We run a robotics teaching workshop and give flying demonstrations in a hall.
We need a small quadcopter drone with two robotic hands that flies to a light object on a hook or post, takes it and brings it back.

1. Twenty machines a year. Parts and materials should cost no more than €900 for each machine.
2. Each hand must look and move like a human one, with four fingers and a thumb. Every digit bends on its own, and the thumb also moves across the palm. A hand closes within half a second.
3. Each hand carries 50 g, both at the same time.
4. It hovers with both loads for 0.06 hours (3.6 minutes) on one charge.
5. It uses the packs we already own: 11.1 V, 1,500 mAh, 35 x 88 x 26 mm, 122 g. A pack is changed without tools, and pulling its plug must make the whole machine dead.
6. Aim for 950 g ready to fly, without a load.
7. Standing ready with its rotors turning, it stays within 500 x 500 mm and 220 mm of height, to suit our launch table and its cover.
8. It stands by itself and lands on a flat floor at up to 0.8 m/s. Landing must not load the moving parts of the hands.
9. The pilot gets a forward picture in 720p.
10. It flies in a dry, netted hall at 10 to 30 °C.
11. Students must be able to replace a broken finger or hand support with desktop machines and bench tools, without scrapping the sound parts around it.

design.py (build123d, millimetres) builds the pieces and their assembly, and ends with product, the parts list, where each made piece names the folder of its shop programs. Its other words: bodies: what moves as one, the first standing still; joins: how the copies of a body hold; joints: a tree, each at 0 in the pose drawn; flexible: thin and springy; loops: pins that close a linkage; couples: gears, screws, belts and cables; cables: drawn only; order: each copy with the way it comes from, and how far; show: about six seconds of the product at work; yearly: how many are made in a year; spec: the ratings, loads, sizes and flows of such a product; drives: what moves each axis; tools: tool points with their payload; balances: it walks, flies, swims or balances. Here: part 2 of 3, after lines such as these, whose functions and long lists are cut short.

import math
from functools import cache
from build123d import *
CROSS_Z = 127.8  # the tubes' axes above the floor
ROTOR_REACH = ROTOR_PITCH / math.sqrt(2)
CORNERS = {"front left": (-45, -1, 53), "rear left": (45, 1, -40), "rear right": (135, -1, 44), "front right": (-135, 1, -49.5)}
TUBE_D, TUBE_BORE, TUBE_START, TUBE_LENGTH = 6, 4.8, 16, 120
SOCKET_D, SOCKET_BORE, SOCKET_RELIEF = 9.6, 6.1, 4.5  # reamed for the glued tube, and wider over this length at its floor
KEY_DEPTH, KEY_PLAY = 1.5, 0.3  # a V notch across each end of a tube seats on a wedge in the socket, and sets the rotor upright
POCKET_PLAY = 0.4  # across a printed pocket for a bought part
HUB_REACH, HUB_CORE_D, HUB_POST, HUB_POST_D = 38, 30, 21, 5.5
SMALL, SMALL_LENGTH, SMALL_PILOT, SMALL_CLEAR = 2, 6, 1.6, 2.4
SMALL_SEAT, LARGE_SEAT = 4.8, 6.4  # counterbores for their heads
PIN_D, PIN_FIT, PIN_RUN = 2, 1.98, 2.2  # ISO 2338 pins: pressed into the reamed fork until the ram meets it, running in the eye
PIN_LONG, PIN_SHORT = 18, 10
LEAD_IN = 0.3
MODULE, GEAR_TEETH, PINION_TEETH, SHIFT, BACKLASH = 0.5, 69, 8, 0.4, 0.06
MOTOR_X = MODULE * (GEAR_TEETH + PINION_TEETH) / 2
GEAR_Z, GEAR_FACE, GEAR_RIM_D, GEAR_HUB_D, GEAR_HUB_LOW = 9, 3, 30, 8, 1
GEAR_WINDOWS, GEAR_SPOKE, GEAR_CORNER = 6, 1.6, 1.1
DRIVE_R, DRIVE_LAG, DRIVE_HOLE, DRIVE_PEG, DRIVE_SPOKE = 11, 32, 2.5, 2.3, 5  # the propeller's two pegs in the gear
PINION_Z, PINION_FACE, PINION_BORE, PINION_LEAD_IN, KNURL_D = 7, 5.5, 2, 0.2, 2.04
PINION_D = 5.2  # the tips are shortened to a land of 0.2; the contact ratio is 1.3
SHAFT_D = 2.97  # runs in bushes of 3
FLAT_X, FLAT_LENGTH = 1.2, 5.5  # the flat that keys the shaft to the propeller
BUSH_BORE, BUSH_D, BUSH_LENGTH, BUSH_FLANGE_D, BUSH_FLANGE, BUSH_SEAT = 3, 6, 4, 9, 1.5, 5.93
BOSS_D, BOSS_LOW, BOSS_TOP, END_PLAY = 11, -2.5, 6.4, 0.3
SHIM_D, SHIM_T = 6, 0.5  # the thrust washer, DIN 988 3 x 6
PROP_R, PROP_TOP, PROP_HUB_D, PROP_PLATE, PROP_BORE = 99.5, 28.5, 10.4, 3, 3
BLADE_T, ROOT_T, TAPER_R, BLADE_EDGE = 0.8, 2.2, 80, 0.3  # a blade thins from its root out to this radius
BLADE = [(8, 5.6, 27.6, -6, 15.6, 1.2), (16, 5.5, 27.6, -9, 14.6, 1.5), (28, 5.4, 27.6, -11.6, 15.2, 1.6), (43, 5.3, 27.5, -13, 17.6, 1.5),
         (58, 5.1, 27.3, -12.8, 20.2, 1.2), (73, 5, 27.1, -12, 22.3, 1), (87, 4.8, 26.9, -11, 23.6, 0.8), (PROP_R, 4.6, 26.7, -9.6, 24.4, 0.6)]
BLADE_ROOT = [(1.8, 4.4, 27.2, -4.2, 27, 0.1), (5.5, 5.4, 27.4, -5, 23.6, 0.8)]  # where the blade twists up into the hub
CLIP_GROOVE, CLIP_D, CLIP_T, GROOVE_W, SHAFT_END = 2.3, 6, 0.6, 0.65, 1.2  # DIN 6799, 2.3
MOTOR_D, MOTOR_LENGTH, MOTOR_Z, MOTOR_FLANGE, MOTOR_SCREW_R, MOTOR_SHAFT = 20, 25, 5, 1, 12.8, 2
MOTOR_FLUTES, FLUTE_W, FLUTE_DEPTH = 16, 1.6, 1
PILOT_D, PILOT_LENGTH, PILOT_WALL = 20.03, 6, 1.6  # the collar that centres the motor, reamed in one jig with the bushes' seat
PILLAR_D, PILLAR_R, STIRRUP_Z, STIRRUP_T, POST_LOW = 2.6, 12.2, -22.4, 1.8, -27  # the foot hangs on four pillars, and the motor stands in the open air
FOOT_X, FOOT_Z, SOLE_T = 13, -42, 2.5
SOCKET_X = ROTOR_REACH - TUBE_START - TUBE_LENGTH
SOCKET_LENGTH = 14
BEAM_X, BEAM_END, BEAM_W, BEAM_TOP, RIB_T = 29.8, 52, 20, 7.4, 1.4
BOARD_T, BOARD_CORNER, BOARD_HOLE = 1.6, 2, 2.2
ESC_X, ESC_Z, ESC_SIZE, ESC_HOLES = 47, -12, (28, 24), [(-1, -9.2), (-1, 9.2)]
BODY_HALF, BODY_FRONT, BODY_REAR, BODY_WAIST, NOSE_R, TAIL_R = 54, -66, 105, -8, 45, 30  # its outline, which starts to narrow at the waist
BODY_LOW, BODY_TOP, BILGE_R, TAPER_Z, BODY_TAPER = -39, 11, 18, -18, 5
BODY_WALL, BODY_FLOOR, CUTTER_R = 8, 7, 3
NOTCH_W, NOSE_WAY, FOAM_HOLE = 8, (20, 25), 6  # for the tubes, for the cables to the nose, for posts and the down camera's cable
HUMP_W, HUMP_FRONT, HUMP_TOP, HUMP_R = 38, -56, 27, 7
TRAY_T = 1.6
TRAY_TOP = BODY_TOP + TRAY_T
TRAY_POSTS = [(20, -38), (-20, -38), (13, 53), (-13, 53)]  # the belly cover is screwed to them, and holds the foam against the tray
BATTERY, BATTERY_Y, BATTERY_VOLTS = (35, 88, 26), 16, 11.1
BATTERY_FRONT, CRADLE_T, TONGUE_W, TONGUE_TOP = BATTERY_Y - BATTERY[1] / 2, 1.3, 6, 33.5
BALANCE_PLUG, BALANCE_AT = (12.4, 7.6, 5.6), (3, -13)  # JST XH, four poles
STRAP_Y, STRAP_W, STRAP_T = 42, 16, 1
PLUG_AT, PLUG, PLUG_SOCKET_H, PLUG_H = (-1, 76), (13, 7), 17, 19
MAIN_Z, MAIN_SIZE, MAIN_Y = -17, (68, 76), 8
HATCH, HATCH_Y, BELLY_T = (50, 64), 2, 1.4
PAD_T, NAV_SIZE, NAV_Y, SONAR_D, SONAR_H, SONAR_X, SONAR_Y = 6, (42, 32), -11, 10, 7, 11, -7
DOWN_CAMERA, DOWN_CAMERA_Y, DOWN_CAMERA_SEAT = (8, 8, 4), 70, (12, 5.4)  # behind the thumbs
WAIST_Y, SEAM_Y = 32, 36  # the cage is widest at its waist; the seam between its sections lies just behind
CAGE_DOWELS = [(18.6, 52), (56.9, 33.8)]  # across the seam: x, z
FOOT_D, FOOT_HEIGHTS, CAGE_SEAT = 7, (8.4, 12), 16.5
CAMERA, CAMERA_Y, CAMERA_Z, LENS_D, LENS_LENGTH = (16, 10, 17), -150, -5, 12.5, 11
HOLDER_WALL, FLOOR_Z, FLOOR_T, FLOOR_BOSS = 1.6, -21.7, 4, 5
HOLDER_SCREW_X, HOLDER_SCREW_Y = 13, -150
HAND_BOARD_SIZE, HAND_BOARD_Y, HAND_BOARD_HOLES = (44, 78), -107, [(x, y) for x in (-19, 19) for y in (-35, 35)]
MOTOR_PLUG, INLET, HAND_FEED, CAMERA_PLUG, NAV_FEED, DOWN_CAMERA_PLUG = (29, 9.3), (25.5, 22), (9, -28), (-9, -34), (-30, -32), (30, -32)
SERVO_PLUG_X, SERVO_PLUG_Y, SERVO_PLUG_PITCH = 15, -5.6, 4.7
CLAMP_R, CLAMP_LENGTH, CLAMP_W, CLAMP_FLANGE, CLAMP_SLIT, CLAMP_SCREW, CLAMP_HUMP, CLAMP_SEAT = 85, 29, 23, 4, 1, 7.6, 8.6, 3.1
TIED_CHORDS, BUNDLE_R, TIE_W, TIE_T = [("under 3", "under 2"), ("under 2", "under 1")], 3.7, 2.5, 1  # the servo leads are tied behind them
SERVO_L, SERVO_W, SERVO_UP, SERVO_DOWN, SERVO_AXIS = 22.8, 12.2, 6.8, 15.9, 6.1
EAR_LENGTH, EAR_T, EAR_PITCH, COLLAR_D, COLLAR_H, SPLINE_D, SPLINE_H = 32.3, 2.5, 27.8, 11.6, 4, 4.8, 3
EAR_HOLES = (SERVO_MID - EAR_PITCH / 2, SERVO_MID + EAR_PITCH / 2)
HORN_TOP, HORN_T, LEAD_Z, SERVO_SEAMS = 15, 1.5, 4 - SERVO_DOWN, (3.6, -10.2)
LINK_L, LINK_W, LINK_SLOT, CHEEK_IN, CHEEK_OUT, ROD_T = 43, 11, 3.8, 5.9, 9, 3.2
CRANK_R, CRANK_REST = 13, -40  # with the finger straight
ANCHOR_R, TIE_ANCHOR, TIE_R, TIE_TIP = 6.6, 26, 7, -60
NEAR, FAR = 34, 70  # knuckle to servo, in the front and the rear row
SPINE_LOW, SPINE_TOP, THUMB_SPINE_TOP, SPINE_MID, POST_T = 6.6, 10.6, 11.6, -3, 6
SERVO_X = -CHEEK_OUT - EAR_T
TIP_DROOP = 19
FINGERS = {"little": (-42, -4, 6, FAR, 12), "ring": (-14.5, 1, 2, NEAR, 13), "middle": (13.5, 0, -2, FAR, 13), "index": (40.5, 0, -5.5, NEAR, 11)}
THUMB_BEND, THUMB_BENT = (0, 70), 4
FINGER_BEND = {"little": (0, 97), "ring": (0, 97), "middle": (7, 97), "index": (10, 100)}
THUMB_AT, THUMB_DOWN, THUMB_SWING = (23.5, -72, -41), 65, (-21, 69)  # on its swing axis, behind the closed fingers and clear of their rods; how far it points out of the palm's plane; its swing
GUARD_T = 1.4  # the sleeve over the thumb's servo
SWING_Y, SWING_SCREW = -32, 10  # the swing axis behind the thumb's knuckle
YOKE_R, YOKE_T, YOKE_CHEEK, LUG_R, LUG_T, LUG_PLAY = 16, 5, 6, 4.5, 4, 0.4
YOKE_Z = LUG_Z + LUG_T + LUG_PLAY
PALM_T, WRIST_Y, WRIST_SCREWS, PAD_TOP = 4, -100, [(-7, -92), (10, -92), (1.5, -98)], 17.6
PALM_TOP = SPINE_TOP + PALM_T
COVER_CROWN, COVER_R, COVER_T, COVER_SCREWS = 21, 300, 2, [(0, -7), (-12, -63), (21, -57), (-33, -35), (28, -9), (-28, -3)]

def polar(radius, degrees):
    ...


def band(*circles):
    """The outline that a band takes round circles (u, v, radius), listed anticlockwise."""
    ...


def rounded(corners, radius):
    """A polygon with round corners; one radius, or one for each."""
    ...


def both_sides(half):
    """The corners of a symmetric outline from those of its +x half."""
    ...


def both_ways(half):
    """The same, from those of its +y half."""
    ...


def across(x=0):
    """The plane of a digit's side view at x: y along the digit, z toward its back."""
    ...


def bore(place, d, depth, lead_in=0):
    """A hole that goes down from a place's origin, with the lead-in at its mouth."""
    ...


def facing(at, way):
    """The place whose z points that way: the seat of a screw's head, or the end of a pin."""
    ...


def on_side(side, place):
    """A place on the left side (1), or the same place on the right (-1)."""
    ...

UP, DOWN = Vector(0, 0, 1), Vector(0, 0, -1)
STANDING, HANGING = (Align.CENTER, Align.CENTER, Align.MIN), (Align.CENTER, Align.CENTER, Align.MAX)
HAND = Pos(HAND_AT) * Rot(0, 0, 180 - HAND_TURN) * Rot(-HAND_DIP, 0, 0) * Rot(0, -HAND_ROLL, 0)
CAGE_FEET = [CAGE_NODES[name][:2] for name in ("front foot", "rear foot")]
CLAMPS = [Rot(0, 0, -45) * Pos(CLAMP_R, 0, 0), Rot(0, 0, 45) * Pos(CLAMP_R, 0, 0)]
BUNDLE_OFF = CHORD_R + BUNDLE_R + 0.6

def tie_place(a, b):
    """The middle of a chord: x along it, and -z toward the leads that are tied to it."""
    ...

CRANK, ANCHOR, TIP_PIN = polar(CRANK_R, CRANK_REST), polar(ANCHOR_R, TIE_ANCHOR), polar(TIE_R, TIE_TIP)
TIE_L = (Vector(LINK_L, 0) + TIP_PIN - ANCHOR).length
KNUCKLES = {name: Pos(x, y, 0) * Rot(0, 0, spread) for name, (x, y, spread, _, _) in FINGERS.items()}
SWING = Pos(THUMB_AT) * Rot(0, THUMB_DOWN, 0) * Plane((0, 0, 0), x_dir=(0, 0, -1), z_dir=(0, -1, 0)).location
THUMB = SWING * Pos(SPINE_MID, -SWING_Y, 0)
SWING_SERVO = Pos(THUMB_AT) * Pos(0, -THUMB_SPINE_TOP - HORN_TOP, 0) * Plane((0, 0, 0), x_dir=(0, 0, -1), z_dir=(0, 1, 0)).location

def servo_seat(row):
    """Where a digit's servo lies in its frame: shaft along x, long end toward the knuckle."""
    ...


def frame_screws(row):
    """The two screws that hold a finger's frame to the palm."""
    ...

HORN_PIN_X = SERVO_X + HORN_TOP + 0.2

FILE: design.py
def make_servo_output():
    with BuildPart() as output:
        with Locations((0, 0, SERVO_UP + COLLAR_H - 1.95)):
            Cylinder(SPLINE_D / 2, SPLINE_H + 1.95, align=STANDING)  # 21-tooth spline
    return output.part


def horn(reaches, hole):
    """A horn as supplied, with the head of its screw; its holes are drilled out."""
    low = SERVO_UP + COLLAR_H + 0.5
    with BuildPart() as lever:
        with Locations((0, 0, low)):
            Cylinder(3.6, HORN_TOP - low, align=STANDING)
        with BuildSketch(Plane.XY.offset(HORN_TOP - HORN_T)):
            for y in reaches:
                add(band((0, 0, 3.2), (0, y, 2.4)))
            with Locations(*[(0, y) for y in reaches]):
                Circle(hole / 2, mode=Mode.SUBTRACT)
        extrude(amount=HORN_T)
        with Locations((0, 0, low)):
            Cylinder(SPLINE_D / 2, SPLINE_H - 0.5, align=STANDING, mode=Mode.SUBTRACT)
        with Locations((0, 0, HORN_TOP)):
            Cylinder(1.9, 1, align=STANDING)
    return lever.part


def make_horn():
    return horn([CRANK_R], PIN_RUN)


def make_double_horn():
    return horn([-SWING_SCREW, SWING_SCREW], SMALL + 0.2)


# ---------------------------------------------------------------- rotor drive
PROP_DRIVE = polar(DRIVE_R, -DRIVE_LAG)
MOTOR_SCREWS = [Vector(MOTOR_X, way * MOTOR_SCREW_R) for way in (-1, 1)]


def toothed(teeth, shift, outside=None):
    """The outline of an involute wheel, 20 degrees, with a tooth on +x."""
    pitch, angle = MODULE * teeth / 2, math.radians(20)
    base, tip, root = pitch * math.cos(angle), outside / 2 if outside else pitch + MODULE * (1 + shift), pitch - MODULE * (1.25 - shift)
    involute = lambda a: math.tan(a) - a
    thick = (MODULE * (math.pi / 2 + 2 * shift * math.tan(angle)) - BACKLASH) / (2 * pitch) + involute(angle)
    half = lambda r: math.degrees(thick - involute(math.acos(min(base / r, 1))))
    start = max(base, root)
    radii = (start, (start + tip) / 2, tip)
    with BuildSketch() as wheel:
        with BuildLine():
            for k in range(teeth):
                a, step = 360 * k / teeth, 360 / teeth
                for way in (-1, 1):
                    ThreePointArc(*(polar(r, a + way * half(r)) for r in radii))
                    if start > root:
                        Line(polar(root, a + way * half(start)), polar(start, a + way * half(start)))
                ThreePointArc(*(polar(tip, a + way * half(tip)) for way in (-1, 0, 1)))
                ThreePointArc(*(polar(root, a + turn) for turn in (half(start), step / 2, step - half(start))))
        make_face()
    return wheel.sketch


def gear_windows():
    """The openings between the main gear's spokes."""
    with BuildSketch() as cores:
        Circle(GEAR_RIM_D / 2 - GEAR_CORNER)
        Circle(GEAR_HUB_D / 2 + 1 + GEAR_CORNER, mode=Mode.SUBTRACT)
        with PolarLocations(0, GEAR_WINDOWS // 2, angular_range=180):
            Rectangle(2 * GEAR_RIM_D, GEAR_SPOKE + 2 * GEAR_CORNER, mode=Mode.SUBTRACT)
        Rectangle(2 * GEAR_RIM_D, DRIVE_SPOKE + 2 * GEAR_CORNER, mode=Mode.SUBTRACT)
    return Sketch([Face(core.outer_wire().offset_2d(GEAR_CORNER)) for core in cores.faces()])


def make_main_gear():
    with BuildPart() as gear:
        extrude(toothed(GEAR_TEETH, -SHIFT), amount=GEAR_FACE)
        Cylinder(GEAR_HUB_D / 2, GEAR_HUB_LOW, align=HANGING)
        extrude(gear_windows(), amount=GEAR_FACE, dir=UP, mode=Mode.SUBTRACT)
        with Locations((-DRIVE_R, 0, GEAR_FACE), (DRIVE_R, 0, GEAR_FACE)):
            Hole(DRIVE_HOLE / 2)
        with Locations((0, 0, GEAR_FACE)):
            Hole(BUSH_BORE / 2)
    return gear.part


def make_pinion():
    """Pressed on the motor on the bench, flush with the end of its shaft, whose rear end stands on the anvil."""
    with BuildPart() as pinion:
        extrude(toothed(PINION_TEETH, SHIFT, PINION_D), amount=PINION_FACE)
        add(bore(facing((0, 0, 0), DOWN), PINION_BORE, PINION_FACE, PINION_LEAD_IN), mode=Mode.SUBTRACT)
    return pinion.part


SHIM_Z = BOSS_LOW - BUSH_FLANGE - END_PLAY - SHIM_T
SHAFT_Z = SHIM_Z - GROOVE_W - SHAFT_END
SHAFT_LENGTH = PROP_TOP + GROOVE_W + SHAFT_END - SHAFT_Z


def make_rotor_shaft():
    """One clip holds the propeller. The other carries the thrust washer, which runs under the oiled flange of the lower bush."""
    with BuildPart() as shaft:
        Cylinder(SHAFT_D / 2, SHAFT_LENGTH, align=STANDING)
        chamfer(shaft.edges().filter_by(GeomType.CIRCLE), LEAD_IN)
        with BuildSketch(Plane.XY.offset(SHAFT_END), Plane.XY.offset(SHAFT_LENGTH - SHAFT_END - GROOVE_W)):
            Circle(SHAFT_D)
            Circle(CLIP_GROOVE / 2, mode=Mode.SUBTRACT)
        extrude(amount=GROOVE_W, mode=Mode.SUBTRACT)
        with Locations((FLAT_X, 0, SHAFT_LENGTH)):
            Box(SHAFT_D, SHAFT_D, FLAT_LENGTH, align=(Align.MIN, Align.CENTER, Align.MAX), mode=Mode.SUBTRACT)
    return shaft.part


def blade_section(r, lead, lead_z, trail, trail_z, camber):
    """A cambered lens, thin at both edges."""
    thick = BLADE_T + (ROOT_T - BLADE_T) * max(0, 1 - r / TAPER_R)
    a, b = Vector(lead, lead_z), Vector(trail, trail_z)
    out = (a - b).normalized().rotate(Axis.Z, 90)
    crest, edge = (a + b) / 2 + out * camber, out * BLADE_EDGE / 2
    with BuildSketch(across(r)) as section:
        with BuildLine():
            ThreePointArc(a + edge, crest + out * thick / 2, b + edge)
            Line(b + edge, b - edge)
            ThreePointArc(b - edge, crest - out * thick / 2, a - edge)
            Line(a - edge, a + edge)
        make_face()
    return section.sketch


@cache
def make_left_propeller():
    """It turns anticlockwise. An open bridge carries the blades; its legs stand on the gear, with a peg in it."""
    gear_top = GEAR_Z + GEAR_FACE
    with BuildPart() as half:
        loft([blade_section(*station) for station in BLADE])
        root, tip = BLADE[0], PROP_DRIVE
        loft([blade_section(*station) for station in (*BLADE_ROOT, root)])
        with BuildSketch(Plane.XY.offset(gear_top)):
            with Locations(tip):
                Circle(2.3)
        with BuildSketch(Plane.XY.offset(PROP_TOP - 1.8)):
            with Locations((root[0] - 0.6, 2.4)):
                Circle(1.3)
        loft()
        with Locations((tip.X, tip.Y, gear_top)):
            Cylinder(DRIVE_PEG / 2, GEAR_FACE - 0.4, align=HANGING)
    with BuildPart() as propeller:
        add([half.part, half.part.rotate(Axis.Z, 180)])
        with Locations((0, 0, PROP_TOP)):
            Cylinder(PROP_HUB_D / 2, PROP_PLATE, align=HANGING)
        with BuildSketch(Plane.XY.offset(PROP_TOP + 1)):  # the bore has the shaft's flat
            Circle(PROP_BORE / 2)
            with Locations((FLAT_X + 0.02, 0)):
                Rectangle(PROP_BORE, PROP_BORE, align=(Align.MIN, Align.CENTER), mode=Mode.SUBTRACT)
        extrude(amount=-2 * PROP_PLATE, mode=Mode.SUBTRACT)
    return propeller.part


def make_right_propeller():
    with BuildPart() as other:
        add(make_left_propeller())
        mirror(about=Plane.XZ, mode=Mode.REPLACE)
    return other.part


def tube_socket(length):
    """The hollow of a socket, from the tube's end at x = 0 out to its mouth. It leaves the wedge for the tube's notch standing on its floor."""
    with BuildPart() as hollow:
        add(bore(facing((length, 0, 0), (1, 0, 0)), SOCKET_BORE, length, LEAD_IN))
        add(bore(facing((SOCKET_RELIEF, 0, 0), (1, 0, 0)), SOCKET_BORE + POCKET_PLAY, SOCKET_RELIEF + KEY_PLAY))
        with BuildSketch(Plane.XZ):
            Polygon((KEY_DEPTH, 0), (-KEY_PLAY, KEY_DEPTH + KEY_PLAY), (-KEY_PLAY, -KEY_DEPTH - KEY_PLAY), align=None)
        extrude(amount=SOCKET_D, both=True, mode=Mode.SUBTRACT)
        add(bore(facing((SOCKET_RELIEF, 0, 0), (1, 0, 0)), TUBE_BORE, SOCKET_RELIEF + KEY_PLAY))
    return hollow.part


def beam_pockets():
    """The three-cornered pockets that leave a cross of ribs on the mount's beam."""
    corners = [Vector(BEAM_X, -BEAM_W / 2 + 1), Vector(BEAM_END - 2, -SOCKET_D / 2 + 1), Vector(BEAM_END - 2, SOCKET_D / 2 - 1), Vector(BEAM_X, BEAM_W / 2 - 1)]
    crossing = Vector((BEAM_X + BEAM_END) / 2, 0)
    with BuildSketch() as pockets:
        for a, b in zip(corners, corners[1:] + corners[:1]):
            with BuildSketch(mode=Mode.PRIVATE) as pocket:
                Polygon(a, b, crossing, align=None)
                offset(amount=-RIB_T / 2, kind=Kind.INTERSECTION)
                fillet(pocket.vertices(), 0.4)
            add(pocket.sketch)
    return pockets.sketch


def make_motor_mount():
    """Bush housing, motor collar, tube socket and foot in one."""
    esc, collar_low = [(ESC_X + x, y) for x, y in ESC_HOLES], MOTOR_Z - PILOT_LENGTH
    pillars = [Vector(MOTOR_X, 0) + polar(PILLAR_R, a) for a in (45, 135, 225, 315)]
    with BuildPart() as mount:
        with BuildSketch(Plane.XZ):  # the ribbed beam from the collar to the socket
            Polygon((MOTOR_X, collar_low), (BEAM_X, collar_low), (SOCKET_X - 3, -SOCKET_D / 2), (BEAM_END, -3.4), (BEAM_END, SOCKET_D / 2 + 0.6), (BEAM_X, BEAM_TOP), (BEAM_X, MOTOR_Z), (MOTOR_X, MOTOR_Z), align=None)
        extrude(amount=BEAM_W, both=True)
        extrude(rounded(both_ways([(MOTOR_X, BEAM_W / 2), (BEAM_X + 1, BEAM_W / 2), (BEAM_END, 3.6)]), 1), amount=BEAM_W, both=True, mode=Mode.INTERSECT)
        with BuildSketch(Plane.XY.offset(collar_low)):
            add(band((0, 0, BOSS_D / 2 - 0.5), (MOTOR_X, 0, MOTOR_D / 2 + PILOT_WALL)))
            add(band(*((p.X, p.Y, 2.6) for p in MOTOR_SCREWS)))
        extrude(amount=PILOT_LENGTH)
        with Locations((0, 0, BOSS_LOW)):
            Cylinder(BOSS_D / 2, BOSS_TOP - BOSS_LOW, align=STANDING)
        with Locations(Location((SOCKET_X - 3, 0, 0), (0, 90, 0))):
            Cylinder(SOCKET_D / 2, SOCKET_LENGTH + 3, align=STANDING)
        with BuildSketch(Plane.XY.offset(-SOCKET_D / 2 + 0.4)):  # seats for the motor board; its cable runs between them
            add(band((*esc[0], 2.4), (*esc[1], 2.4)))
        extrude(amount=3)
        with Locations(*[(x, y, ESC_Z) for x, y in esc]):
            Cylinder(2.3, -ESC_Z - 3, align=STANDING)
        with BuildSketch(Plane.XY.offset(FOOT_Z)):  # the foot: sole, post and back stay
            with Locations((FOOT_X + 1, 0)):
                SlotOverall(19, 15)
        extrude(amount=SOLE_T)
        fillet(mount.edges().group_by(Axis.Z)[0], 1)
        with BuildSketch(Plane.XZ):
            Polygon((19, FOOT_Z + 0.4), (23, FOOT_Z + 0.4), (28, -36), (29, STIRRUP_Z + 1), (26.6, STIRRUP_Z + 1), (25.6, -35), (22, FOOT_Z + 2.3), (19, FOOT_Z + 2.3), align=None)
        extrude(amount=4.4, both=True)
        with BuildSketch(Plane.XY.offset(FOOT_Z + SOLE_T)):  # the dish in the sole
            with Locations((FOOT_X + 1, 0)):
                SlotOverall(16, 12)
        extrude(amount=-1, mode=Mode.SUBTRACT)
        with Locations(*[(p.X, p.Y, STIRRUP_Z) for p in pillars]):
            Cylinder(PILLAR_D / 2, MOTOR_Z - STIRRUP_Z - 0.5, align=STANDING)
        with BuildSketch(Plane.XY.offset(STIRRUP_Z)):
            for a, b in ((0, 2), (1, 3), (0, 3)):
                add(band(*((p.X, p.Y, PILLAR_D / 2 + 0.1) for p in (pillars[a], pillars[b]))))
        extrude(amount=STIRRUP_T)
        with Locations((MOTOR_X - 1, 0, POST_LOW)):
            Cylinder(4.8, STIRRUP_Z + 1 - POST_LOW, align=STANDING)
        with BuildSketch(Plane.XZ):
            Polygon((FOOT_X + 1, FOOT_Z + 1), (FOOT_X + 4, FOOT_Z + 1), (MOTOR_X + 2, POST_LOW + 1), (MOTOR_X - 4, POST_LOW + 1), align=None)
        extrude(amount=1.3, both=True)
        add(bore(Pos(MOTOR_X, 0, MOTOR_Z), PILOT_D, PILOT_LENGTH + 1, LEAD_IN), mode=Mode.SUBTRACT)
        extrude(Pos(0, 0, SOCKET_D / 2 - 0.2) * beam_pockets(), amount=BEAM_TOP, dir=UP, mode=Mode.SUBTRACT)
        add(Pos(SOCKET_X, 0, 0) * tube_socket(SOCKET_LENGTH), mode=Mode.SUBTRACT)
        with Locations((SOCKET_X - KEY_PLAY, 0, TUBE_BORE / 2)):  # the way of the motor's cable down out of the tube
            Box(7, TUBE_BORE + 0.2, SOCKET_D, align=(Align.MAX, Align.CENTER, Align.MAX), mode=Mode.SUBTRACT)
        add([bore(Pos(0, 0, BOSS_TOP), BUSH_SEAT, BOSS_TOP - BOSS_LOW, LEAD_IN), bore(facing((0, 0, BOSS_LOW), DOWN), BUSH_SEAT, 1, LEAD_IN)], mode=Mode.SUBTRACT)
        add([bore(Pos(p.X, p.Y, MOTOR_Z), SMALL_PILOT, PILOT_LENGTH) for p in MOTOR_SCREWS], mode=Mode.SUBTRACT)
        add([bore(facing((x, y, ESC_Z), DOWN), SMALL_PILOT, 5.4) for x, y in esc], mode=Mode.SUBTRACT)
    return mount.part


def make_motor():
    """A fluted can under a plate with two ears. It is plain where the collar holds it."""
    with BuildPart() as can:
        Cylinder(MOTOR_D / 2, MOTOR_LENGTH, align=HANGING)
        with Locations((0, 0, -PILOT_LENGTH)):
            with PolarLocations(MOTOR_D / 2, MOTOR_FLUTES, 180 / MOTOR_FLUTES):
                Box(2 * FLUTE_DEPTH, FLUTE_W, MOTOR_LENGTH, align=HANGING, mode=Mode.SUBTRACT)
        with BuildSketch():
            Circle(MOTOR_D / 2)
            for way in (-1, 1):
                add(band((0, 0, 6), (0, way * MOTOR_SCREW_R, 2.6)))
            with PolarLocations(MOTOR_SCREW_R, 2, 90):
                Circle(SMALL_CLEAR / 2, mode=Mode.SUBTRACT)
        extrude(amount=MOTOR_FLANGE)
        with Locations((0, 0, MOTOR_FLANGE)):
            Hole(MOTOR_SHAFT / 2 + 0.02)
    return can.part


def make_motor_shaft():
    with BuildPart() as shaft:
        with Locations((0, 0, PINION_Z + PINION_FACE - MOTOR_Z)):
            Cylinder(MOTOR_SHAFT / 2, PINION_Z + PINION_FACE - MOTOR_Z + MOTOR_LENGTH, align=HANGING)
            Cylinder(KNURL_D / 2, PINION_FACE, align=HANGING)  # straight knurl
    return shaft.part


def make_bush():
    with BuildPart() as bush:
        Cylinder(BUSH_FLANGE_D / 2, BUSH_FLANGE, align=STANDING)
        Cylinder(BUSH_D / 2, BUSH_LENGTH - BUSH_FLANGE, align=HANGING)
        Hole(BUSH_BORE / 2)
    return bush.part


def make_thrust_washer():
    with BuildPart() as washer:
        Cylinder(SHIM_D / 2, SHIM_T, align=STANDING)
        Hole(BUSH_BORE / 2)
    return washer.part


def make_clip():
    with BuildPart() as clip:
        with BuildSketch():
            Circle(CLIP_D / 2)
            Circle(CLIP_GROOVE / 2, mode=Mode.SUBTRACT)
            Rectangle(CLIP_D, 0.84 * CLIP_GROOVE, align=(Align.MIN, Align.CENTER), mode=Mode.SUBTRACT)
        extrude(amount=CLIP_T)
    return clip.part


# ---------------------------------------------------------------- cross and body
HUB_POSTS = [(x, y) for x in (-HUB_POST, HUB_POST) for y in (-HUB_POST, HUB_POST)]
BEARINGS = [bearing for bearing, _, _ in CORNERS.values()]


def make_tube():
    with BuildPart() as tube:
        with BuildSketch(across()):
            Circle(TUBE_D / 2)
            Circle(TUBE_BORE / 2, mode=Mode.SUBTRACT)
        extrude(amount=TUBE_LENGTH)
        with Locations(*[Location((x, 0, 0), (0, 45, 0)) for x in (0, TUBE_LENGTH)]):  # both notches are cut in one clamping
            Box(KEY_DEPTH * math.sqrt(2), 2 * TUBE_D, KEY_DEPTH * math.sqrt(2), mode=Mode.SUBTRACT)
    return tube.part


def make_hub():
    """Four sockets round an open core; posts reach up to the tray and down to the main board"""
    with BuildPart() as hub:
        Cylinder(HUB_CORE_D / 2, SOCKET_D + 1)
        with Locations(*[Rot(0, 0, a) * Rot(0, 90, 0) for a in BEARINGS]):
            Cylinder(SOCKET_D / 2, HUB_REACH, align=STANDING)
        with Locations(*[(x, y, MAIN_Z) for x, y in HUB_POSTS]):
            Cylinder(HUB_POST_D / 2, BODY_TOP - MAIN_Z, align=STANDING)
        Cylinder(HUB_CORE_D / 2 - 2, 2 * SOCKET_D, mode=Mode.SUBTRACT)
        for a in BEARINGS:
            floor = Rot(0, 0, a) * Pos(TUBE_START, 0, 0)
            add([floor * tube_socket(HUB_REACH - TUBE_START), bore(floor * Rot(0, 90, 0), TUBE_BORE, TUBE_START - 5)], mode=Mode.SUBTRACT)
        add([bore(facing((x, y, z), way), SMALL_PILOT, 5.4) for x, y in HUB_POSTS for z, way in ((BODY_TOP, UP), (MAIN_Z, DOWN))], mode=Mode.SUBTRACT)
    return hub.part


def body_outline(grown=0):
    """An egg of tangent arcs, so much larger than the body at its widest."""
    nose, tail = Vector(BODY_HALF - NOSE_R, BODY_FRONT + NOSE_R), Vector(0, BODY_REAR - TAIL_R)
    flank_r = (BODY_HALF ** 2 + (tail.Y - BODY_WAIST) ** 2 - TAIL_R ** 2) / (2 * (BODY_HALF - TAIL_R))
    flank = Vector(BODY_HALF - flank_r, BODY_WAIST)
    turn = math.degrees(math.atan2(tail.Y - flank.Y, -flank.X))
    with BuildSketch() as egg:
        with BuildLine():
            front = CenterArc(nose, NOSE_R + grown, -90, 90)
            side = CenterArc(flank, flank_r + grown, 0, turn)
            mirror([front.edge(), side.edge(), Line(front @ 1, side @ 0).edge()], about=Plane.YZ)
            CenterArc(tail, TAIL_R + grown, turn, 180 - 2 * turn)
            Line(front @ 0, (-nose.X, BODY_FRONT - grown))
        make_face()
    return egg.sketch


TOP_INSET = (BODY_TOP - TAPER_Z) * math.tan(math.radians(BODY_TAPER))


def make_hump():
    """The foam cushion that the battery's cradle stands behind."""
    back = BATTERY_FRONT - 0.4 - CRADLE_T
    with BuildPart() as hump:
        with BuildSketch(across()):
            add(rounded([(HUMP_FRONT, TRAY_TOP), (back, TRAY_TOP), (back, HUMP_TOP), (HUMP_FRONT + 1, HUMP_TOP)], (0.5, 0.5, 2, HUMP_R)))
        extrude(amount=HUMP_W / 2, both=True)
    return hump.part


def make_body():
    """The bowl of bead foam round the cross and the boards. It is milled from the block, which pays at this number."""
    with BuildPart() as body:
        extrude(Pos(0, 0, BODY_LOW) * body_outline(), amount=TAPER_Z - BODY_LOW, dir=UP)
        fillet(body.edges().group_by(Axis.Z)[0], BILGE_R)
        loft([Pos(0, 0, TAPER_Z) * body_outline(), Pos(0, 0, BODY_TOP) * body_outline(-TOP_INSET)], ruled=True)
        with BuildPart(mode=Mode.SUBTRACT) as hollow:
            extrude(Pos(0, 0, BODY_LOW + BODY_FLOOR) * body_outline(-BODY_WALL), amount=BODY_TOP - BODY_LOW, dir=UP)
            fillet(hollow.edges().group_by(Axis.Z)[0], CUTTER_R)
        with BuildSketch(Plane.XY.offset(BODY_LOW)):
            with Locations((0, HATCH_Y)):
                RectangleRounded(*HATCH, 4)
            with Locations(*TRAY_POSTS, (0, DOWN_CAMERA_Y)):
                Circle(FOAM_HOLE / 2)
        extrude(amount=BODY_FLOOR, mode=Mode.SUBTRACT)
        add(bore(facing((0, DOWN_CAMERA_Y, BODY_LOW), DOWN), *DOWN_CAMERA_SEAT), mode=Mode.SUBTRACT)
        with BuildSketch(*[Plane.YZ.rotated((0, 0, a)).offset(45) for a in BEARINGS]):  # notches for the tubes
            add(band((0, 0, NOTCH_W / 2), (0, BODY_TOP + 5, NOTCH_W / 2)))
        extrude(amount=30, mode=Mode.SUBTRACT)
        with BuildSketch(Plane.XZ.offset(-BODY_FRONT)):  # open above, so that the bowl comes off past the cables
            with Locations((0, BODY_TOP)):
                RectangleRounded(NOSE_WAY[0], 2 * NOSE_WAY[1], CUTTER_R)
        extrude(amount=2 * BODY_WALL, both=True, mode=Mode.SUBTRACT)
    return body.part


def make_tray():
    """The body's lid: the battery's cradle, open to the rear, the slotted tongue that it butts against, and the sunk collar for its socket."""
    width, length, _ = BATTERY
    front = BATTERY_FRONT - 0.4
    with BuildPart() as tray:
        extrude(Pos(0, 0, BODY_TOP) * body_outline(-TOP_INSET), amount=TRAY_T, dir=UP)
        with Locations(*[(x, y, BODY_TOP) for x, y in TRAY_POSTS]):
            Cylinder(HUB_POST_D / 2, BODY_TOP - BODY_LOW, align=HANGING)
        with BuildSketch(Plane.XY.offset(TRAY_TOP)):  # the raised rim
            outline = rounded(both_sides([(30, front - CRADLE_T), (40, 4), (40, 48), (21, 84), (8, 96)]), 3)
            add(outline)
            add(offset(outline, -1.4, mode=Mode.PRIVATE), mode=Mode.SUBTRACT)
        extrude(amount=2.5)
        with BuildSketch(Plane.XY.offset(TRAY_TOP)):
            with Locations((0, BATTERY_Y)):
                RectangleRounded(width + 0.8 + 2 * CRADLE_T, length + 0.8 + 2 * CRADLE_T, 1.1 + CRADLE_T)
                RectangleRounded(width + 0.8, length + 0.8, 1.1, mode=Mode.SUBTRACT)
        extrude(amount=7)
        with Locations((0, BATTERY_Y, TRAY_TOP)):  # the battery's way out, under the cage's tail
            Box(width + 0.8, 100, 7, align=(Align.CENTER, Align.MIN, Align.MIN), mode=Mode.SUBTRACT)
        with Locations((*PLUG_AT, BODY_TOP)):
            Box(PLUG[0] + 3, PLUG[1] + 3, 7, align=HANGING)
        with BuildSketch(Plane.XZ.offset(-front)):
            with Locations((0, TONGUE_TOP)):
                RectangleRounded(TONGUE_W, TONGUE_TOP - BODY_TOP - 0.5, 0.8, align=(Align.CENTER, Align.MAX))
            with Locations((0, TONGUE_TOP - 2), (0, TONGUE_TOP - 5)):
                Rectangle(TONGUE_W - 2.4, 1.8, mode=Mode.SUBTRACT)
        extrude(amount=CRADLE_T)
        with Locations((*PLUG_AT, TRAY_TOP)):
            Box(PLUG[0] + POCKET_PLAY, PLUG[1] + POCKET_PLAY, PLUG_SOCKET_H, align=HANGING, mode=Mode.SUBTRACT)
        with Locations(*[(side * (width / 2 + STRAP_T / 2 + 0.6), STRAP_Y, BODY_TOP) for side in (-1, 1)]):
            Box(STRAP_T + 2, STRAP_W + 1.5, 10, align=STANDING, mode=Mode.SUBTRACT)
        add([bore(Pos(x, y, TRAY_TOP), SMALL_CLEAR, TRAY_T) for x, y in HUB_POSTS], mode=Mode.SUBTRACT)
        add([bore(Pos(x, y, TRAY_TOP + 8), SMALL_SEAT, 8) for x, y in HUB_POSTS], mode=Mode.SUBTRACT)
        add([bore(facing((x, y, BODY_LOW), DOWN), SMALL_PILOT, 5.4) for x, y in TRAY_POSTS], mode=Mode.SUBTRACT)
    return tray.part


def make_belly_cover():
    """Closes the hatch; the sonars look through it"""
    with BuildPart() as cover:
        with BuildSketch():
            add(rounded(both_sides([(23, -42.5), (30, -28), (30, 32), (17, 58)]), 5))
            with Locations(*TRAY_POSTS):
                Circle(SMALL_CLEAR / 2, mode=Mode.SUBTRACT)
            with Locations((-SONAR_X, NAV_Y + SONAR_Y), (SONAR_X, NAV_Y + SONAR_Y)):
                Circle(SONAR_D / 2 + 1, mode=Mode.SUBTRACT)
            with Locations((-16, 20), (16, 20)):  # vents
                with GridLocations(4, 0, 3, 1):
                    SlotOverall(16, 1.8, rotation=90, mode=Mode.SUBTRACT)
        extrude(amount=-BELLY_T)
        with BuildSketch():
            with Locations((0, HATCH_Y)):  # the lip that locates it in the hatch
                RectangleRounded(HATCH[0] - 0.6, HATCH[1] - 0.6, 3.7)
                RectangleRounded(HATCH[0] - 3, HATCH[1] - 3, 2.5, mode=Mode.SUBTRACT)
        extrude(amount=2.2)
    return cover.part


SONARS = [(-SONAR_X, SONAR_Y), (SONAR_X, SONAR_Y)]


def make_foam_pad():
    """Keeps the rotors' vibration from the navigation board"""
    with BuildPart() as pad:
        with BuildSketch():
            RectangleRounded(*NAV_SIZE, BOARD_CORNER)
            with Locations(*SONARS):
                Circle(SONAR_D / 2 + 1, mode=Mode.SUBTRACT)
        extrude(amount=PAD_T)
    return pad.part


def board(size, holes):
    with BuildPart() as plate:
        with BuildSketch():
            RectangleRounded(*size, BOARD_CORNER)
            if holes:
                with Locations(*holes):
                    Circle(BOARD_HOLE / 2, mode=Mode.SUBTRACT)
        extrude(amount=BOARD_T)
    return plate.part


MAIN_HOLES = [(x, y - MAIN_Y) for x, y in HUB_POSTS]


def make_main_board():
    with BuildPart() as main:
        add(board(MAIN_SIZE, MAIN_HOLES))
        with Locations((HAND_FEED[0], HAND_FEED[1] - 4.32, BOARD_T)):  # the pegs of a Micro-Fit 3.0 header
            with GridLocations(4.7, 0, 2, 1):
                Hole(1.5)
    return main.part


def make_navigation_board():
    return board(NAV_SIZE, [])


def make_motor_board():
    return board(ESC_SIZE, ESC_HOLES)


def make_hand_board():
    return board(HAND_BOARD_SIZE, HAND_BOARD_HOLES)


def make_battery():
    with BuildPart() as pack:
        Box(*BATTERY, align=STANDING)
        fillet(pack.edges(), 2)
    return pack.part


def make_balance_plug():
    with BuildPart() as plug:
        Box(*BALANCE_PLUG, align=STANDING)
        with Locations((0, -BALANCE_PLUG[1] / 2, BALANCE_PLUG[2] / 2)):
            with GridLocations(2.5, 0, 4, 1):
                Box(1.2, 6, 1.2, mode=Mode.SUBTRACT)
    return plug.part


def make_strap():
    width, top = BATTERY[0], TRAY_TOP + BATTERY[2]
    with BuildPart() as strap:
        with BuildSketch(Plane.XZ):
            with Locations((0, (top + BODY_TOP) / 2)):
                RectangleRounded(width + 2 * STRAP_T, top - BODY_TOP + 2 * STRAP_T, STRAP_T + 0.6)
                RectangleRounded(width, top - BODY_TOP, 0.6, mode=Mode.SUBTRACT)
        extrude(amount=STRAP_W / 2, both=True)
    return strap.part


def make_battery_socket():
    with BuildPart() as socket:
        Box(*PLUG, PLUG_SOCKET_H, align=STANDING)
        with Locations((0, 0, PLUG_SOCKET_H)):
            Box(PLUG[0] - 2, PLUG[1] - 2, 7, align=HANGING, mode=Mode.SUBTRACT)
    return socket.part


def make_battery_plug():
    with BuildPart() as plug:
        Box(*PLUG, PLUG_H, align=STANDING)
        Box(PLUG[0] - 1.96, PLUG[1] - 1.96, 7, align=HANGING)
    return plug.part


def make_camera():
    with BuildPart() as camera:
        Box(*CAMERA)
        with BuildSketch():
            face, front = -CAMERA[1] / 2, -CAMERA[1] / 2 - LENS_LENGTH
            Polygon((0, face), (LENS_D / 2 - 0.6, face), (LENS_D / 2 - 0.6, face - 4), (LENS_D / 2, face - 4), (LENS_D / 2, face - 6), (LENS_D / 2 - 0.6, face - 6), (LENS_D / 2 - 0.6, face - 7),
                    (LENS_D / 2, face - 7), (LENS_D / 2, front + 0.6), (LENS_D / 2 - 0.6, front), (5, front), (5, front + 0.5), (2, front + 1.6), (2, front + 2), (0, front + 1.4), align=None)
        revolve(axis=Axis.Y)
    return camera.part


def make_down_camera():
    with BuildPart() as camera:
        Box(*DOWN_CAMERA, align=HANGING)
        Cylinder(2.3, DOWN_CAMERA[2] + 1.2, align=HANGING)
    return camera.part


def make_sonar():
    with BuildPart() as sonar:
        Cylinder(SONAR_D / 2, SONAR_H, align=HANGING)
    return sonar.part


def make_screw(d, length):
    """A pan-head screw for plastics, with a cross recess."""
    head, high = 1.9 * d, 0.83 * d
    with BuildPart() as screw:
        with BuildSketch(Plane.XZ):
            Polygon((0, -length), (0.1 * d, -length), (d / 2, 0.8 * d - length), (d / 2, 0), (head / 2, 0), (head / 2, 0.55 * high), (head / 3, high), (0, high), align=None)
        revolve(axis=Axis.Z)
        with Locations((0, 0, high)):
            with PolarLocations(0, 2, angular_range=180):
                Box(d, 0.22 * d, 0.6 * high, align=HANGING, mode=Mode.SUBTRACT)
    return screw.part


def make_pin(length):
    with BuildPart() as pin:
        Cylinder(PIN_D / 2, length, align=STANDING)
        chamfer(pin.edges().filter_by(GeomType.CIRCLE), 0.2)
    return pin.part


# ---------------------------------------------------------------- where the copies stand, what moves, and in which order they go together
AIRFRAME = Pos(0, 0, CROSS_Z)
SIDES = {"left": 1, "right": -1}
PLACES, BODIES = {}, {"frame": []}
JOINS, JOINTS, LOOPS, COUPLES, DRIVES, TOOLS, CABLES = [], [], [], [], [], [], []


def stand(piece, place, body="frame"):
    """Stands a copy of a piece there, and gives its name."""
    PLACES.setdefault(piece, []).append(place)
    name = f"{piece}-{len(PLACES[piece])}"
    BODIES.setdefault(body, []).append(name)
    return name


def point(place, *at):
    return [round(v, 3) for v in (place * Pos(*at)).position]


def heading(place, *way):
    return [round(v, 5) for v in ((place * Pos(*way)).position - place.position).normalized()]


def put(copies, way=None, travel=30):
    step = {"put": [copies] if isinstance(copies, str) else copies}
    return {**step, "from": list(way), "travel": travel} if way else step


def screwed(piece, places, body="frame"):
    """Screws at these places, and the steps that drive them in."""
    return [put(stand(piece, place, body), heading(place, 0, 0, 1), 12) for place in places]


def hinge(name, on, moves, place, axis, limits=None):
    JOINTS.append({"name": name, "type": "hinge", "on": on, "moves": moves, "at": point(place, 0, 0, 0), "axis": heading(place, *axis), **({"range": list(limits)} if limits else {})})

def fit_rotor(corner):
    """One corner's drive: the steps that build its arm, and those that fit gear and propeller."""
    bearing, turning, blades = CORNERS[corner]
    mount_at = AIRFRAME * Rot(0, 0, bearing) * Pos(ROTOR_REACH, 0, 0) * Rot(0, 0, 180)
    rotor, motor = f"{corner} rotor", f"{corner} motor"
    blade_turn = blades - bearing - 180
    gear_turn = blade_turn - turning * DRIVE_LAG
    pinion_turn = 180 + 180 / PINION_TEETH - gear_turn * GEAR_TEETH / PINION_TEETH
    motor_at, board_at = mount_at * Pos(MOTOR_X, 0, MOTOR_Z), mount_at * Pos(ESC_X, 0, ESC_Z) * Rot(180, 0, 0)
    tube = stand("Cross tube", AIRFRAME * Rot(0, 0, bearing) * Pos(TUBE_START, 0, 0))
    mount = stand("Motor mount", mount_at)
    bushes = [stand("Bush", mount_at * facing((0, 0, z), way)) for z, way in ((BOSS_TOP, UP), (BOSS_LOW, DOWN))]
    can, motor_shaft = stand("Motor", motor_at), stand("Motor shaft", motor_at, motor)
    pinion = stand("Pinion", mount_at * Pos(MOTOR_X, 0, PINION_Z) * Rot(0, 0, pinion_turn), motor)
    clip_at = mount_at * Rot(0, 0, blade_turn)
    shaft, washer = stand("Rotor shaft", clip_at * Pos(0, 0, SHAFT_Z), rotor), stand("Thrust washer", mount_at * Pos(0, 0, SHIM_Z), rotor)
    gear = stand("Main gear", mount_at * Pos(0, 0, GEAR_Z) * Rot(0, 0, gear_turn), rotor)
    propeller = stand("Left propeller" if turning > 0 else "Right propeller", clip_at, rotor)
    clips = [stand("Clip", clip_at * Pos(0, 0, z), rotor) for z in (SHIM_Z - CLIP_T, PROP_TOP)]
    JOINS.extend([*([bush, mount, "press"] for bush in bushes), [pinion, motor_shaft, "press"], [tube, "Hub-1", "glue"], [tube, mount, "glue"], *([clip, shaft, "snap"] for clip in clips)])
    hinge(rotor, "frame", rotor, mount_at * Pos(0, 0, BOSS_TOP), (0, 0, turning))
    hinge(motor, "frame", motor, motor_at, (0, 0, turning))
    COUPLES.append({"follows": motor, "drive": rotor, "ratio": -GEAR_TEETH / PINION_TEETH, "between": [pinion, gear]})
    # 1.19 mN m an ampere above 0.5 A, through 8.625 to 1 at 90%: 0.06 N m at 7 A for a flight; 0.075 N m at 8.6 A and 8,300 rpm, which a pack sagging to 10 V still gives.
    # A rotor then lifts 4.6 N. The hands take 12% of that away in front and 4% behind, which leaves 16.9 N: 1.4 times the 1,200 g with both payloads, and 1.6 times the weight without.
    # The front rotors carry 54%: with the payloads they hover at 3.6 N, 7,300 rpm and 0.059 N m.
    DRIVES.append({"joint": rotor, "by": [can, motor_shaft], "rated": 0.06, "peak": 0.075, "speed": 49800, "brake": False})
    outward = heading(mount_at, -1, 0, 0)
    pod = [put(mount), put(bushes[0], UP, 8), put(bushes[1], DOWN, 8), {"group": motor, "steps": [put([can, motor_shaft]), put(pinion, UP, 10)]}, put(f"@{motor}", UP),
           *screwed("Small screw", [mount_at * Pos(p.X, p.Y, MOTOR_Z + MOTOR_FLANGE) for p in MOTOR_SCREWS]),
           put(stand("Motor board", board_at), DOWN), *screwed("Small screw", [board_at * Pos(x, y, BOARD_T) for x, y in ESC_HOLES])]
    return ([put(tube, outward), {"group": f"{corner} pod", "steps": pod}, put(f"@{corner} pod", outward)],
            [{"group": f"{corner} shaft", "steps": [put(shaft), put(clips[0], heading(clip_at, -1, 0, 0), 8), put(washer, UP, 40)]}, put(f"@{corner} shaft", DOWN, 34),
             put(gear, UP), put(propeller, UP), put(clips[1], heading(clip_at, -1, 0, 0), 8)])


def outer_bend(bent):
    """How far the crossed link bends the outer joint when the knuckle is bent so far."""
    span = ANCHOR - polar(LINK_L, -bent)
    opening = math.degrees(math.acos((span.length ** 2 + TIE_R ** 2 - TIE_L ** 2) / (2 * span.length * TIE_R)))
    return (TIE_TIP - bent - math.degrees(math.atan2(span.Y, span.X)) - opening + 180) % 360 - 180


def fit_digit(name, origin, hand, carrier, pieces, row, bent, bends):
    """One finger or thumb, and the steps that build it aside. hand is -1 where its frame is the mirrored one."""
    at = lambda place: origin * on_side(hand, place)
    crank, outer = polar(CRANK_R, CRANK_REST - bent), outer_bend(bent)
    link_at = Rot(-bent, 0, 0)
    tip_at = link_at * Pos(0, LINK_L, 0) * Rot(-outer, 0, 0)
    tie_end = (tip_at * Pos(0, TIP_PIN.X, TIP_PIN.Y)).position
    tie_at = Pos(0, ANCHOR.X, ANCHOR.Y) * Rot(math.degrees(math.atan2(tie_end.Z - ANCHOR.Y, tie_end.Y - ANCHOR.X)), 0, 0)
    rod_at, crank_at = Pos(0, crank.X - row, crank.Y), Pos(0, crank.X, crank.Y)
    horn_at = Pos(SERVO_X, -row, 0) * Rot(CRANK_REST - bent, 0, 0) * Rot(0, 90, 0)
    base, end, rod_body, tie_body, horn_body = (f"{name} {part}" for part in ("link", "tip", "rod", "crossed link", "horn"))
    frame = stand(pieces[0], origin, carrier)
    link, tip = stand(pieces[1], at(link_at), base), stand(pieces[2], at(tip_at), end)
    rod, tie = stand("Short rod" if row == NEAR else "Long rod", at(rod_at) * Rot(0, 90 - 90 * hand, 0), rod_body), stand("Crossed link", at(tie_at), tie_body)
    servo = [stand("Servo", at(servo_seat(row)), carrier), stand("Servo output", at(horn_at), horn_body), stand("Servo horn", at(horn_at), horn_body)]
    sideways = heading(origin, hand, 0, 0)

    def pinned(piece, place, start, fork, body):
        pin = stand(piece, at(place * Pos(start, 0, 0) * Rot(0, 90, 0)), body)
        JOINS.append([pin, fork, "press"])
        return put(pin, sideways, 24)

    flexing = (-1, 0, 0)
    hinge(name, carrier, base, origin, flexing, [bend - bent for bend in bends])
    hinge(f"{name} outer", base, end, at(tip_at), flexing)
    hinge(f"{name} crank", base, rod_body, at(crank_at), flexing)
    hinge(f"{name} anchor", carrier, tie_body, at(tie_at), flexing)
    hinge(f"{name} servo", carrier, horn_body, at(Pos(SERVO_X + SERVO_UP + COLLAR_H, -row, 0)), flexing)
    LOOPS.append({"between": [rod_body, horn_body], "at": point(at(rod_at), hand * ROD_T / 2, 0, 0), "axis": sideways})
    LOOPS.append({"between": [tie_body, end], "at": point(at(Pos(tie_end)), 0, 0, 0), "axis": sideways})
    # horn and crank are equal, so the knuckle has the servo's 0.18 N m at stall, and a third of it for good
    DRIVES.append({"joint": name, "by": servo[:2], "rated": 0.06, "peak": 0.18, "speed": 500, "brake": False})
    palmward = heading(origin, 0, 0, -1)
    guards = [put(stand("Servo guard", at(servo_seat(row)), carrier), heading(origin, -hand, 0, 0))] if "thumb" in name else []
    knuckle = screwed("Thumb screw", [at(facing((CHEEK_OUT, 0, 0), (1, 0, 0)))], carrier) if guards else [pinned("Long pin", Pos(), -PIN_LONG / 2, frame, carrier)]
    steps = [put(frame), put(servo, palmward), *guards, *screwed("Ear screw", [at(servo_seat(row) * facing((0, y, -GUARD_T * len(guards)), DOWN)) for y in EAR_HOLES], carrier),
             put(link, palmward), *knuckle,
             put(tie, palmward), pinned("Long pin", tie_at, -PIN_LONG / 2, frame, carrier),
             put(tip, heading(at(tip_at), 0, 1, 0)), pinned("Long pin", tip_at, -PIN_LONG / 2, tip, end), pinned("Long pin", Pos(tie_end), -PIN_LONG / 2, tip, end),
             put(rod, palmward), pinned("Short pin", crank_at, LINK_W / 2 - PIN_SHORT, link, base), pinned("Horn pin", rod_at, HORN_PIN_X, rod, rod_body)]
    return steps, frame, tip, at(tip_at * Rot(-TIP_DROOP, 0, 0))


def fit_hand(side):
    """The steps that build one hand aside, and those that screw it to its arm and tie down its leads."""
    way, title = SIDES[side], side.title()
    at = lambda place: on_side(way, AIRFRAME * HAND * place)
    steps = [put(stand(f"{title} palm", at(Pos())))]
    for finger, (_, _, _, row, bent) in FINGERS.items():
        name, pieces = f"{side} {finger}", (f"{title} {'short' if row == NEAR else 'long'} frame", "Finger link", "Fingertip")
        digit, _, tip, tip_at = fit_digit(name, at(KNUCKLES[finger]), way, "frame", pieces, row, bent, FINGER_BEND[finger])
        steps += [{"group": name, "steps": digit}, put(f"@{name}", heading(at(KNUCKLES[finger]), way, 0, 0), 110),
                  *screwed("Small screw", [at(KNUCKLES[finger] * Pos(x, y, SPINE_TOP + PALM_T / 2)) for x, y in frame_screws(row)])]
        if finger == "middle":
            TOOLS.append({"on": tip, "at": point(tip_at, 0, 30, -3), "payload_kg": 0.05})
    name, swing = f"{side} thumb", f"{side} thumb swing"
    horn_at = at(SWING * Pos(0, 0, THUMB_SPINE_TOP + HORN_TOP) * Rot(0, 180, 0))
    servo = [stand("Servo", at(SWING_SERVO)), stand("Servo output", horn_at, swing), stand("Servo double horn", horn_at, swing)]
    hinge(swing, "frame", swing, at(SWING_SERVO * Pos(0, 0, SERVO_UP + COLLAR_H)), (0, 0, way), THUMB_SWING)
    DRIVES.append({"joint": swing, "by": servo[:2], "rated": 0.06, "peak": 0.18, "speed": 500, "brake": False})
    thumb, yoke, _, _ = fit_digit(name, at(THUMB), -way, swing, (f"{title} thumb frame", "Thumb link", "Thumb tip"), NEAR, THUMB_BENT, THUMB_BEND)
    pivot = stand("Short pin", at(SWING * Pos(0, 0, YOKE_Z + YOKE_CHEEK - PIN_SHORT)), swing)
    JOINS.append([pivot, yoke, "press"])
    into_yoke = [[travel * v for v in heading(at(SWING), *move)] for move, travel in (((0, 0, 1), 2), ((0, -1, 0), 45))]
    thumb += [{"put": servo, "path": into_yoke}, *screwed("Small screw", [at(SWING * Pos(0, y, THUMB_SPINE_TOP + HORN_T)) for y in (-SWING_SCREW, SWING_SCREW)], swing)]
    steps += [{"group": name, "steps": thumb}, put(f"@{name}", heading(at(Pos()), 0, 0, -1)),
              put(pivot, heading(at(SWING), 0, 0, 1), 14), *screwed("Ear screw", [at(SWING_SERVO * facing((0, y, 0), DOWN)) for y in EAR_HOLES]),
              put(stand(f"{title} cover", at(Pos())), heading(at(Pos()), 0, 0, 1)), *screwed("Small screw", [at(Pos(x, y, PALM_TOP + 2)) for x, y in COVER_SCREWS])]
    ties = [stand("Cable tie", on_side(way, AIRFRAME * tie_place(*chord))) for chord in TIED_CHORDS]
    JOINS.extend([tie, f"{title} arm-1", "tie"] for tie in ties)
    return [{"group": f"{side} hand", "steps": steps}, put(f"@{side} hand", heading(at(Pos()), 0, 0, -1), 12),
            *screwed("Large screw", [at(Pos(x, y, PAD_TOP)) for x, y in WRIST_SCREWS]), {"put": ties, "in_place": "tied"}]


def fit_arm(side):
    """A side arm, clamped on its two tubes."""
    way = SIDES[side]
    arm = stand(f"{side.title()} arm", AIRFRAME)
    steps = [put(arm, UP)]
    for clamp, flank, corner in zip(CLAMPS, (-way, way), ("front", "rear")):
        place, tube = on_side(way, AIRFRAME * clamp), f"Cross tube-{list(CORNERS).index(f'{corner} {side}') + 1}"
        flank *= way
        cap = stand("Clamp cap", place * Rot(*((180, 0, 0) if flank > 0 else (0, 180, 0))))
        JOINS.extend([[arm, tube, "clamp"], [cap, tube, "clamp"]])
        steps += [put(cap, DOWN), *screwed("Large screw", [place * Pos(0, flank * CLAMP_SCREW, CLAMP_SEAT), place * facing((0, -flank * CLAMP_SCREW, -CLAMP_SEAT), DOWN)])]
    return steps


MAIN_AT = AIRFRAME * Pos(0, MAIN_Y, MAIN_Z - BOARD_T)
NAV_AT = AIRFRAME * Pos(0, NAV_Y, BODY_LOW + PAD_T)
HAND_BOARD_AT = AIRFRAME * Pos(0, HAND_BOARD_Y, FLOOR_Z - BOARD_T)
CAMERA_AT = AIRFRAME * Pos(0, CAMERA_Y, CAMERA_Z)
SOCKET_AT = AIRFRAME * Pos(*PLUG_AT, TRAY_TOP - PLUG_SOCKET_H)


def fit_deck():
    """The main board under the hub, and the tray on top of it. The strap is threaded through its slots while the tray's underside is open."""
    tray, socket, hump = stand("Tray", AIRFRAME), stand("Battery socket", SOCKET_AT), stand("Hump", AIRFRAME)
    strap = stand("Strap", AIRFRAME * Pos(0, STRAP_Y, 0))
    JOINS.extend([[socket, tray, "glue"], [hump, tray, "glue"]])
    return [put(stand("Main board", MAIN_AT), DOWN), *screwed("Small screw", [MAIN_AT * facing((x, y, 0), DOWN) for x, y in MAIN_HOLES]),
            put(tray, UP), *screwed("Small screw", [AIRFRAME * Pos(x, y, TRAY_TOP) for x, y in HUB_POSTS]), put(socket, UP), put(hump, UP),
            {"put": [strap], "in_place": "threaded"}]


def fit_body():
    """The bowl and its belly cover go on from below, and come off again with arms and cage in place and the thumbs swung aside."""
    body, camera = stand("Body", AIRFRAME), stand("Down camera", AIRFRAME * Pos(0, DOWN_CAMERA_Y, BODY_LOW + DOWN_CAMERA_SEAT[1]))
    belly, pad, nav = stand("Belly cover", AIRFRAME * Pos(0, 0, BODY_LOW)), stand("Foam pad", NAV_AT * Pos(0, 0, -PAD_T)), stand("Navigation board", NAV_AT)
    sonars = [stand("Sonar", NAV_AT * Pos(x, y, 0)) for x, y in SONARS]
    JOINS.extend([[pad, belly, "glue"], [nav, pad, "glue"], [camera, body, "glue"], *([sonar, nav, "solder"] for sonar in sonars)])
    return [{"group": "bowl", "steps": [put(body), put(camera, DOWN)]}, put("@bowl", DOWN, 55),
            {"group": "belly", "steps": [put(nav), put(sonars, DOWN), put(pad, DOWN), put(belly, DOWN)]}, put("@belly", DOWN),
            *screwed("Small screw", [AIRFRAME * facing((x, y, BODY_LOW - BELLY_T), DOWN) for x, y in TRAY_POSTS])]


def fit_battery():
    """Last of all, and before every flight: it slides in from behind through the slack strap, is strapped down and plugged in."""
    battery = stand("Battery", AIRFRAME * Pos(0, BATTERY_Y, TRAY_TOP))
    plug, balance = stand("Battery plug", SOCKET_AT * Pos(0, 0, PLUG_SOCKET_H)), stand("Balance plug", AIRFRAME * Pos(*BALANCE_AT, TRAY_TOP + BATTERY[2]))
    JOINS.extend([["Strap-1", battery, "tie"], ["Strap-1", "Tray-1", "tie"]])
    JOINS.append([plug, "Battery socket-1", "press"])  # held by its spring contacts, and pulled out by hand
    JOINS.append([balance, battery, "rests"])
    return [put(battery, (0, 1, 0), 185), put(plug, UP, 8), {"put": [balance], "path": [[3, 0, 0.5], [0, 0, 30]]}]


def fit_cage():
    """The cage, built aside with the camera in its nose, and screwed to the arms from below."""
    nose, tail = stand("Cage nose", AIRFRAME), stand("Cage tail", AIRFRAME)
    holder, camera = stand("Camera holder", CAMERA_AT), stand("Camera", CAMERA_AT)
    dowels = [stand("Short pin", AIRFRAME * facing((side * x, SEAM_Y - PIN_SHORT / 2, z), (0, 1, 0))) for side in (1, -1) for x, z in CAGE_DOWELS]
    JOINS.extend([[nose, tail, "glue"], [camera, holder, "glue"], *([dowel, nose, "glue"] for dowel in dowels)])
    over_chin = [[0, -3.5, 0], [0, 0, 7.5], [0, -30, 0]]  # the holder's lip doesn't pass under the deck, so it comes in from the front
    steps = [put(nose), {"group": "camera", "steps": [put(holder), put(camera, (0, 1, 0))]}, {"put": ["@camera"], "path": over_chin},
             *screwed("Small screw", [AIRFRAME * facing((x, HOLDER_SCREW_Y, FLOOR_Z + FLOOR_T / 2), DOWN) for x in (-HOLDER_SCREW_X, HOLDER_SCREW_X)]),
             put(dowels, (0, 1, 0), 8), put(tail, (0, 1, 0))]
    return [{"group": "cage", "steps": steps}, put("@cage", UP, 80),
            *screwed("Large screw", [AIRFRAME * facing((side * x, y, CAGE_SEAT - 3), DOWN) for side in (1, -1) for x, y in CAGE_FEET])]


def fit_hand_board():
    """The servo leads hang out under the nose and are plugged in there, in the open; then the board goes up against its bosses."""
    return [put(stand("Hand board", HAND_BOARD_AT), DOWN), *screwed("Small screw", [HAND_BOARD_AT * facing((x, y, 0), DOWN) for x, y in HAND_BOARD_HOLES])]


ORDER = [put(stand("Hub", AIRFRAME))]
ROTOR_STEPS = [fit_rotor(corner) for corner in CORNERS]
ORDER += [step for arm_steps, _ in ROTOR_STEPS for step in arm_steps] + fit_deck() + fit_arm("left") + fit_arm("right") + fit_cage() + fit_body()
ORDER += fit_hand("left") + fit_hand("right") + fit_hand_board() + [step for _, top_steps in ROTOR_STEPS for step in top_steps] + fit_battery()


# ---------------------------------------------------------------- cables
# Supply rails
#   11.1 V, 45 A: the battery, with its own protection -> plug and socket, 1.5 mm2 -> main board J1.
#     There each branch has its fuse: 10 A for each motor, 5 A for the hands, 1 A for the logic.
#     19 A in a loaded hover, which is nearly four minutes of flight; 38 A with all motors at full power and all servos stalled.
#   3.3 V, 2 A: the main board's converter -> processor and radio, navigation board, both cameras.
#   5 V, 5 A for each hand: the hand board's two converters -> six servos each, 4.2 A stalled.
#   5 V, 0.05 A: the controller module's own regulator.
# Drives and sensors
#   Rotor motors, up to 6.8 A in hover, 8.6 A at most: each has its motor board (12 A peak) and three phase wires; the board's program sets the way of turning.
#     Four supply cores of 0.35 mm2 and a speed and a tacho line run through the tube to main board J2 to J5.
#   Servos, 0.7 A, with driver and potentiometer in the case: a three-core lead each, to hand board J2 to J13.
#   Hand board: two supply cores of 0.5 mm2 and a serial pair, from main board J6.
#   Front camera: main board J7. Navigation board, with the two sonars soldered on: J8. Down camera: J9.
#   There is no brake and no stop button: the radio's stop takes the speed pulses away, and the battery's plug cuts every rail.
BEND = 3.8  # a cable's bends, in diameters
SERVO_CORE, SERVO_CORE_PITCH, HEADER_PITCH, LEAD_PITCH = 0.9, 1.1, 1.5, 1.9
MOTOR_PLUG_PAIRS, INLET_PITCH = 4, 7.2  # from pair to pair of a Pico-Lock's pins; the poles of an XT60
# The servo leads from their cases to the wrist, in the left hand: they cross the palm between the frames and the rods.
HAND_WAYS = {"little": [(-55, -90, 0), (-22, -86.4, 2), (24, -86.2, 2)],
             "ring": [(-34, -47.2, 0), (-14, -46.6, 2.4), (12, -45.6, 2.4), (29, -67, 4)],
             "middle": [(-15.6, -84, 0), (24, -84.2, 0)],
             "index": [(9, -44, 0), (16, -52, 0), (29, -66, 1)],
             "thumb swing": [(34, -110.5, THUMB_AT[2]), (34, -110.5, THUMB_AT[2] + 12), (8, -104, THUMB_AT[2] + 13), (6, -98, -9), (12, -86, -5), (26, -83, -3)],
             "thumb": [(-1.7, -72, THUMB_AT[2] + 4), (-5, -84, THUMB_AT[2] + 14.5), (15, -86, THUMB_AT[2] + 18.5), (22, -83, -7), (28, -80, -1)]}
# The six of a hand run on side by side: along the arm's lower chord, under the front tube, into the nose.
ARM_WAY = [(146, 46, -29), *(tuple((tie_place(*chord) * Pos(along, 0, -BUNDLE_OFF)).position) for chord in TIED_CHORDS for along in (-8, 8)),
           (61, -35, -12), (49.4, -48.6, -13), (33, -66, -6), (SERVO_PLUG_X + 2, -84, 1), (SERVO_PLUG_X, -102, 1)]


def cable(d, finish, corners, first_on="frame"):
    """A cable along a line of corners, each rounded off."""
    corners = [Vector(c) for c in corners]
    ways = [(b - a).normalized() for a, b in zip(corners, corners[1:])]
    through = [(corners[0], ways[0])]
    for corner, u, v in zip(corners[1:], ways, ways[1:]):
        half = math.radians(u.get_angle(v)) / 2
        back, inward = BEND * d * math.tan(half), BEND * d * (1 / math.cos(half) - 1)
        middle = [(corner + (v - u).normalized() * inward, (u + v).normalized())]
        through += [(corner - u * back, u), *middle, (corner + v * back, v)] if back > d else middle
    through.append((corners[-1], ways[-1]))
    CABLES.append({"d": d, "finish": finish, "through": [["frame" if k else first_on, [round(v, 3) for v in at], [round(v, 4) for v in way]] for k, (at, way) in enumerate(through)]})


def cores(d, finishes, corners, step, ends=None, first_on="frame"):
    """Several cores side by side, a step apart; ends gives the steps at the two terminals, where they differ."""
    ways = [(corners[1] - corners[0]).normalized(), (corners[-1] - corners[-2]).normalized()]
    first, last = ends or [step - way * step.dot(way) for way in ways]
    steps = [first, *[step] * (len(corners) - 2), last]
    for k, finish in enumerate(finishes):
        cable(d, finish, [corner + apart * (k - (len(finishes) - 1) / 2) for corner, apart in zip(corners, steps)], first_on)


def seen_from(place, corners):
    return [(place * Pos(corner)).position for corner in corners]
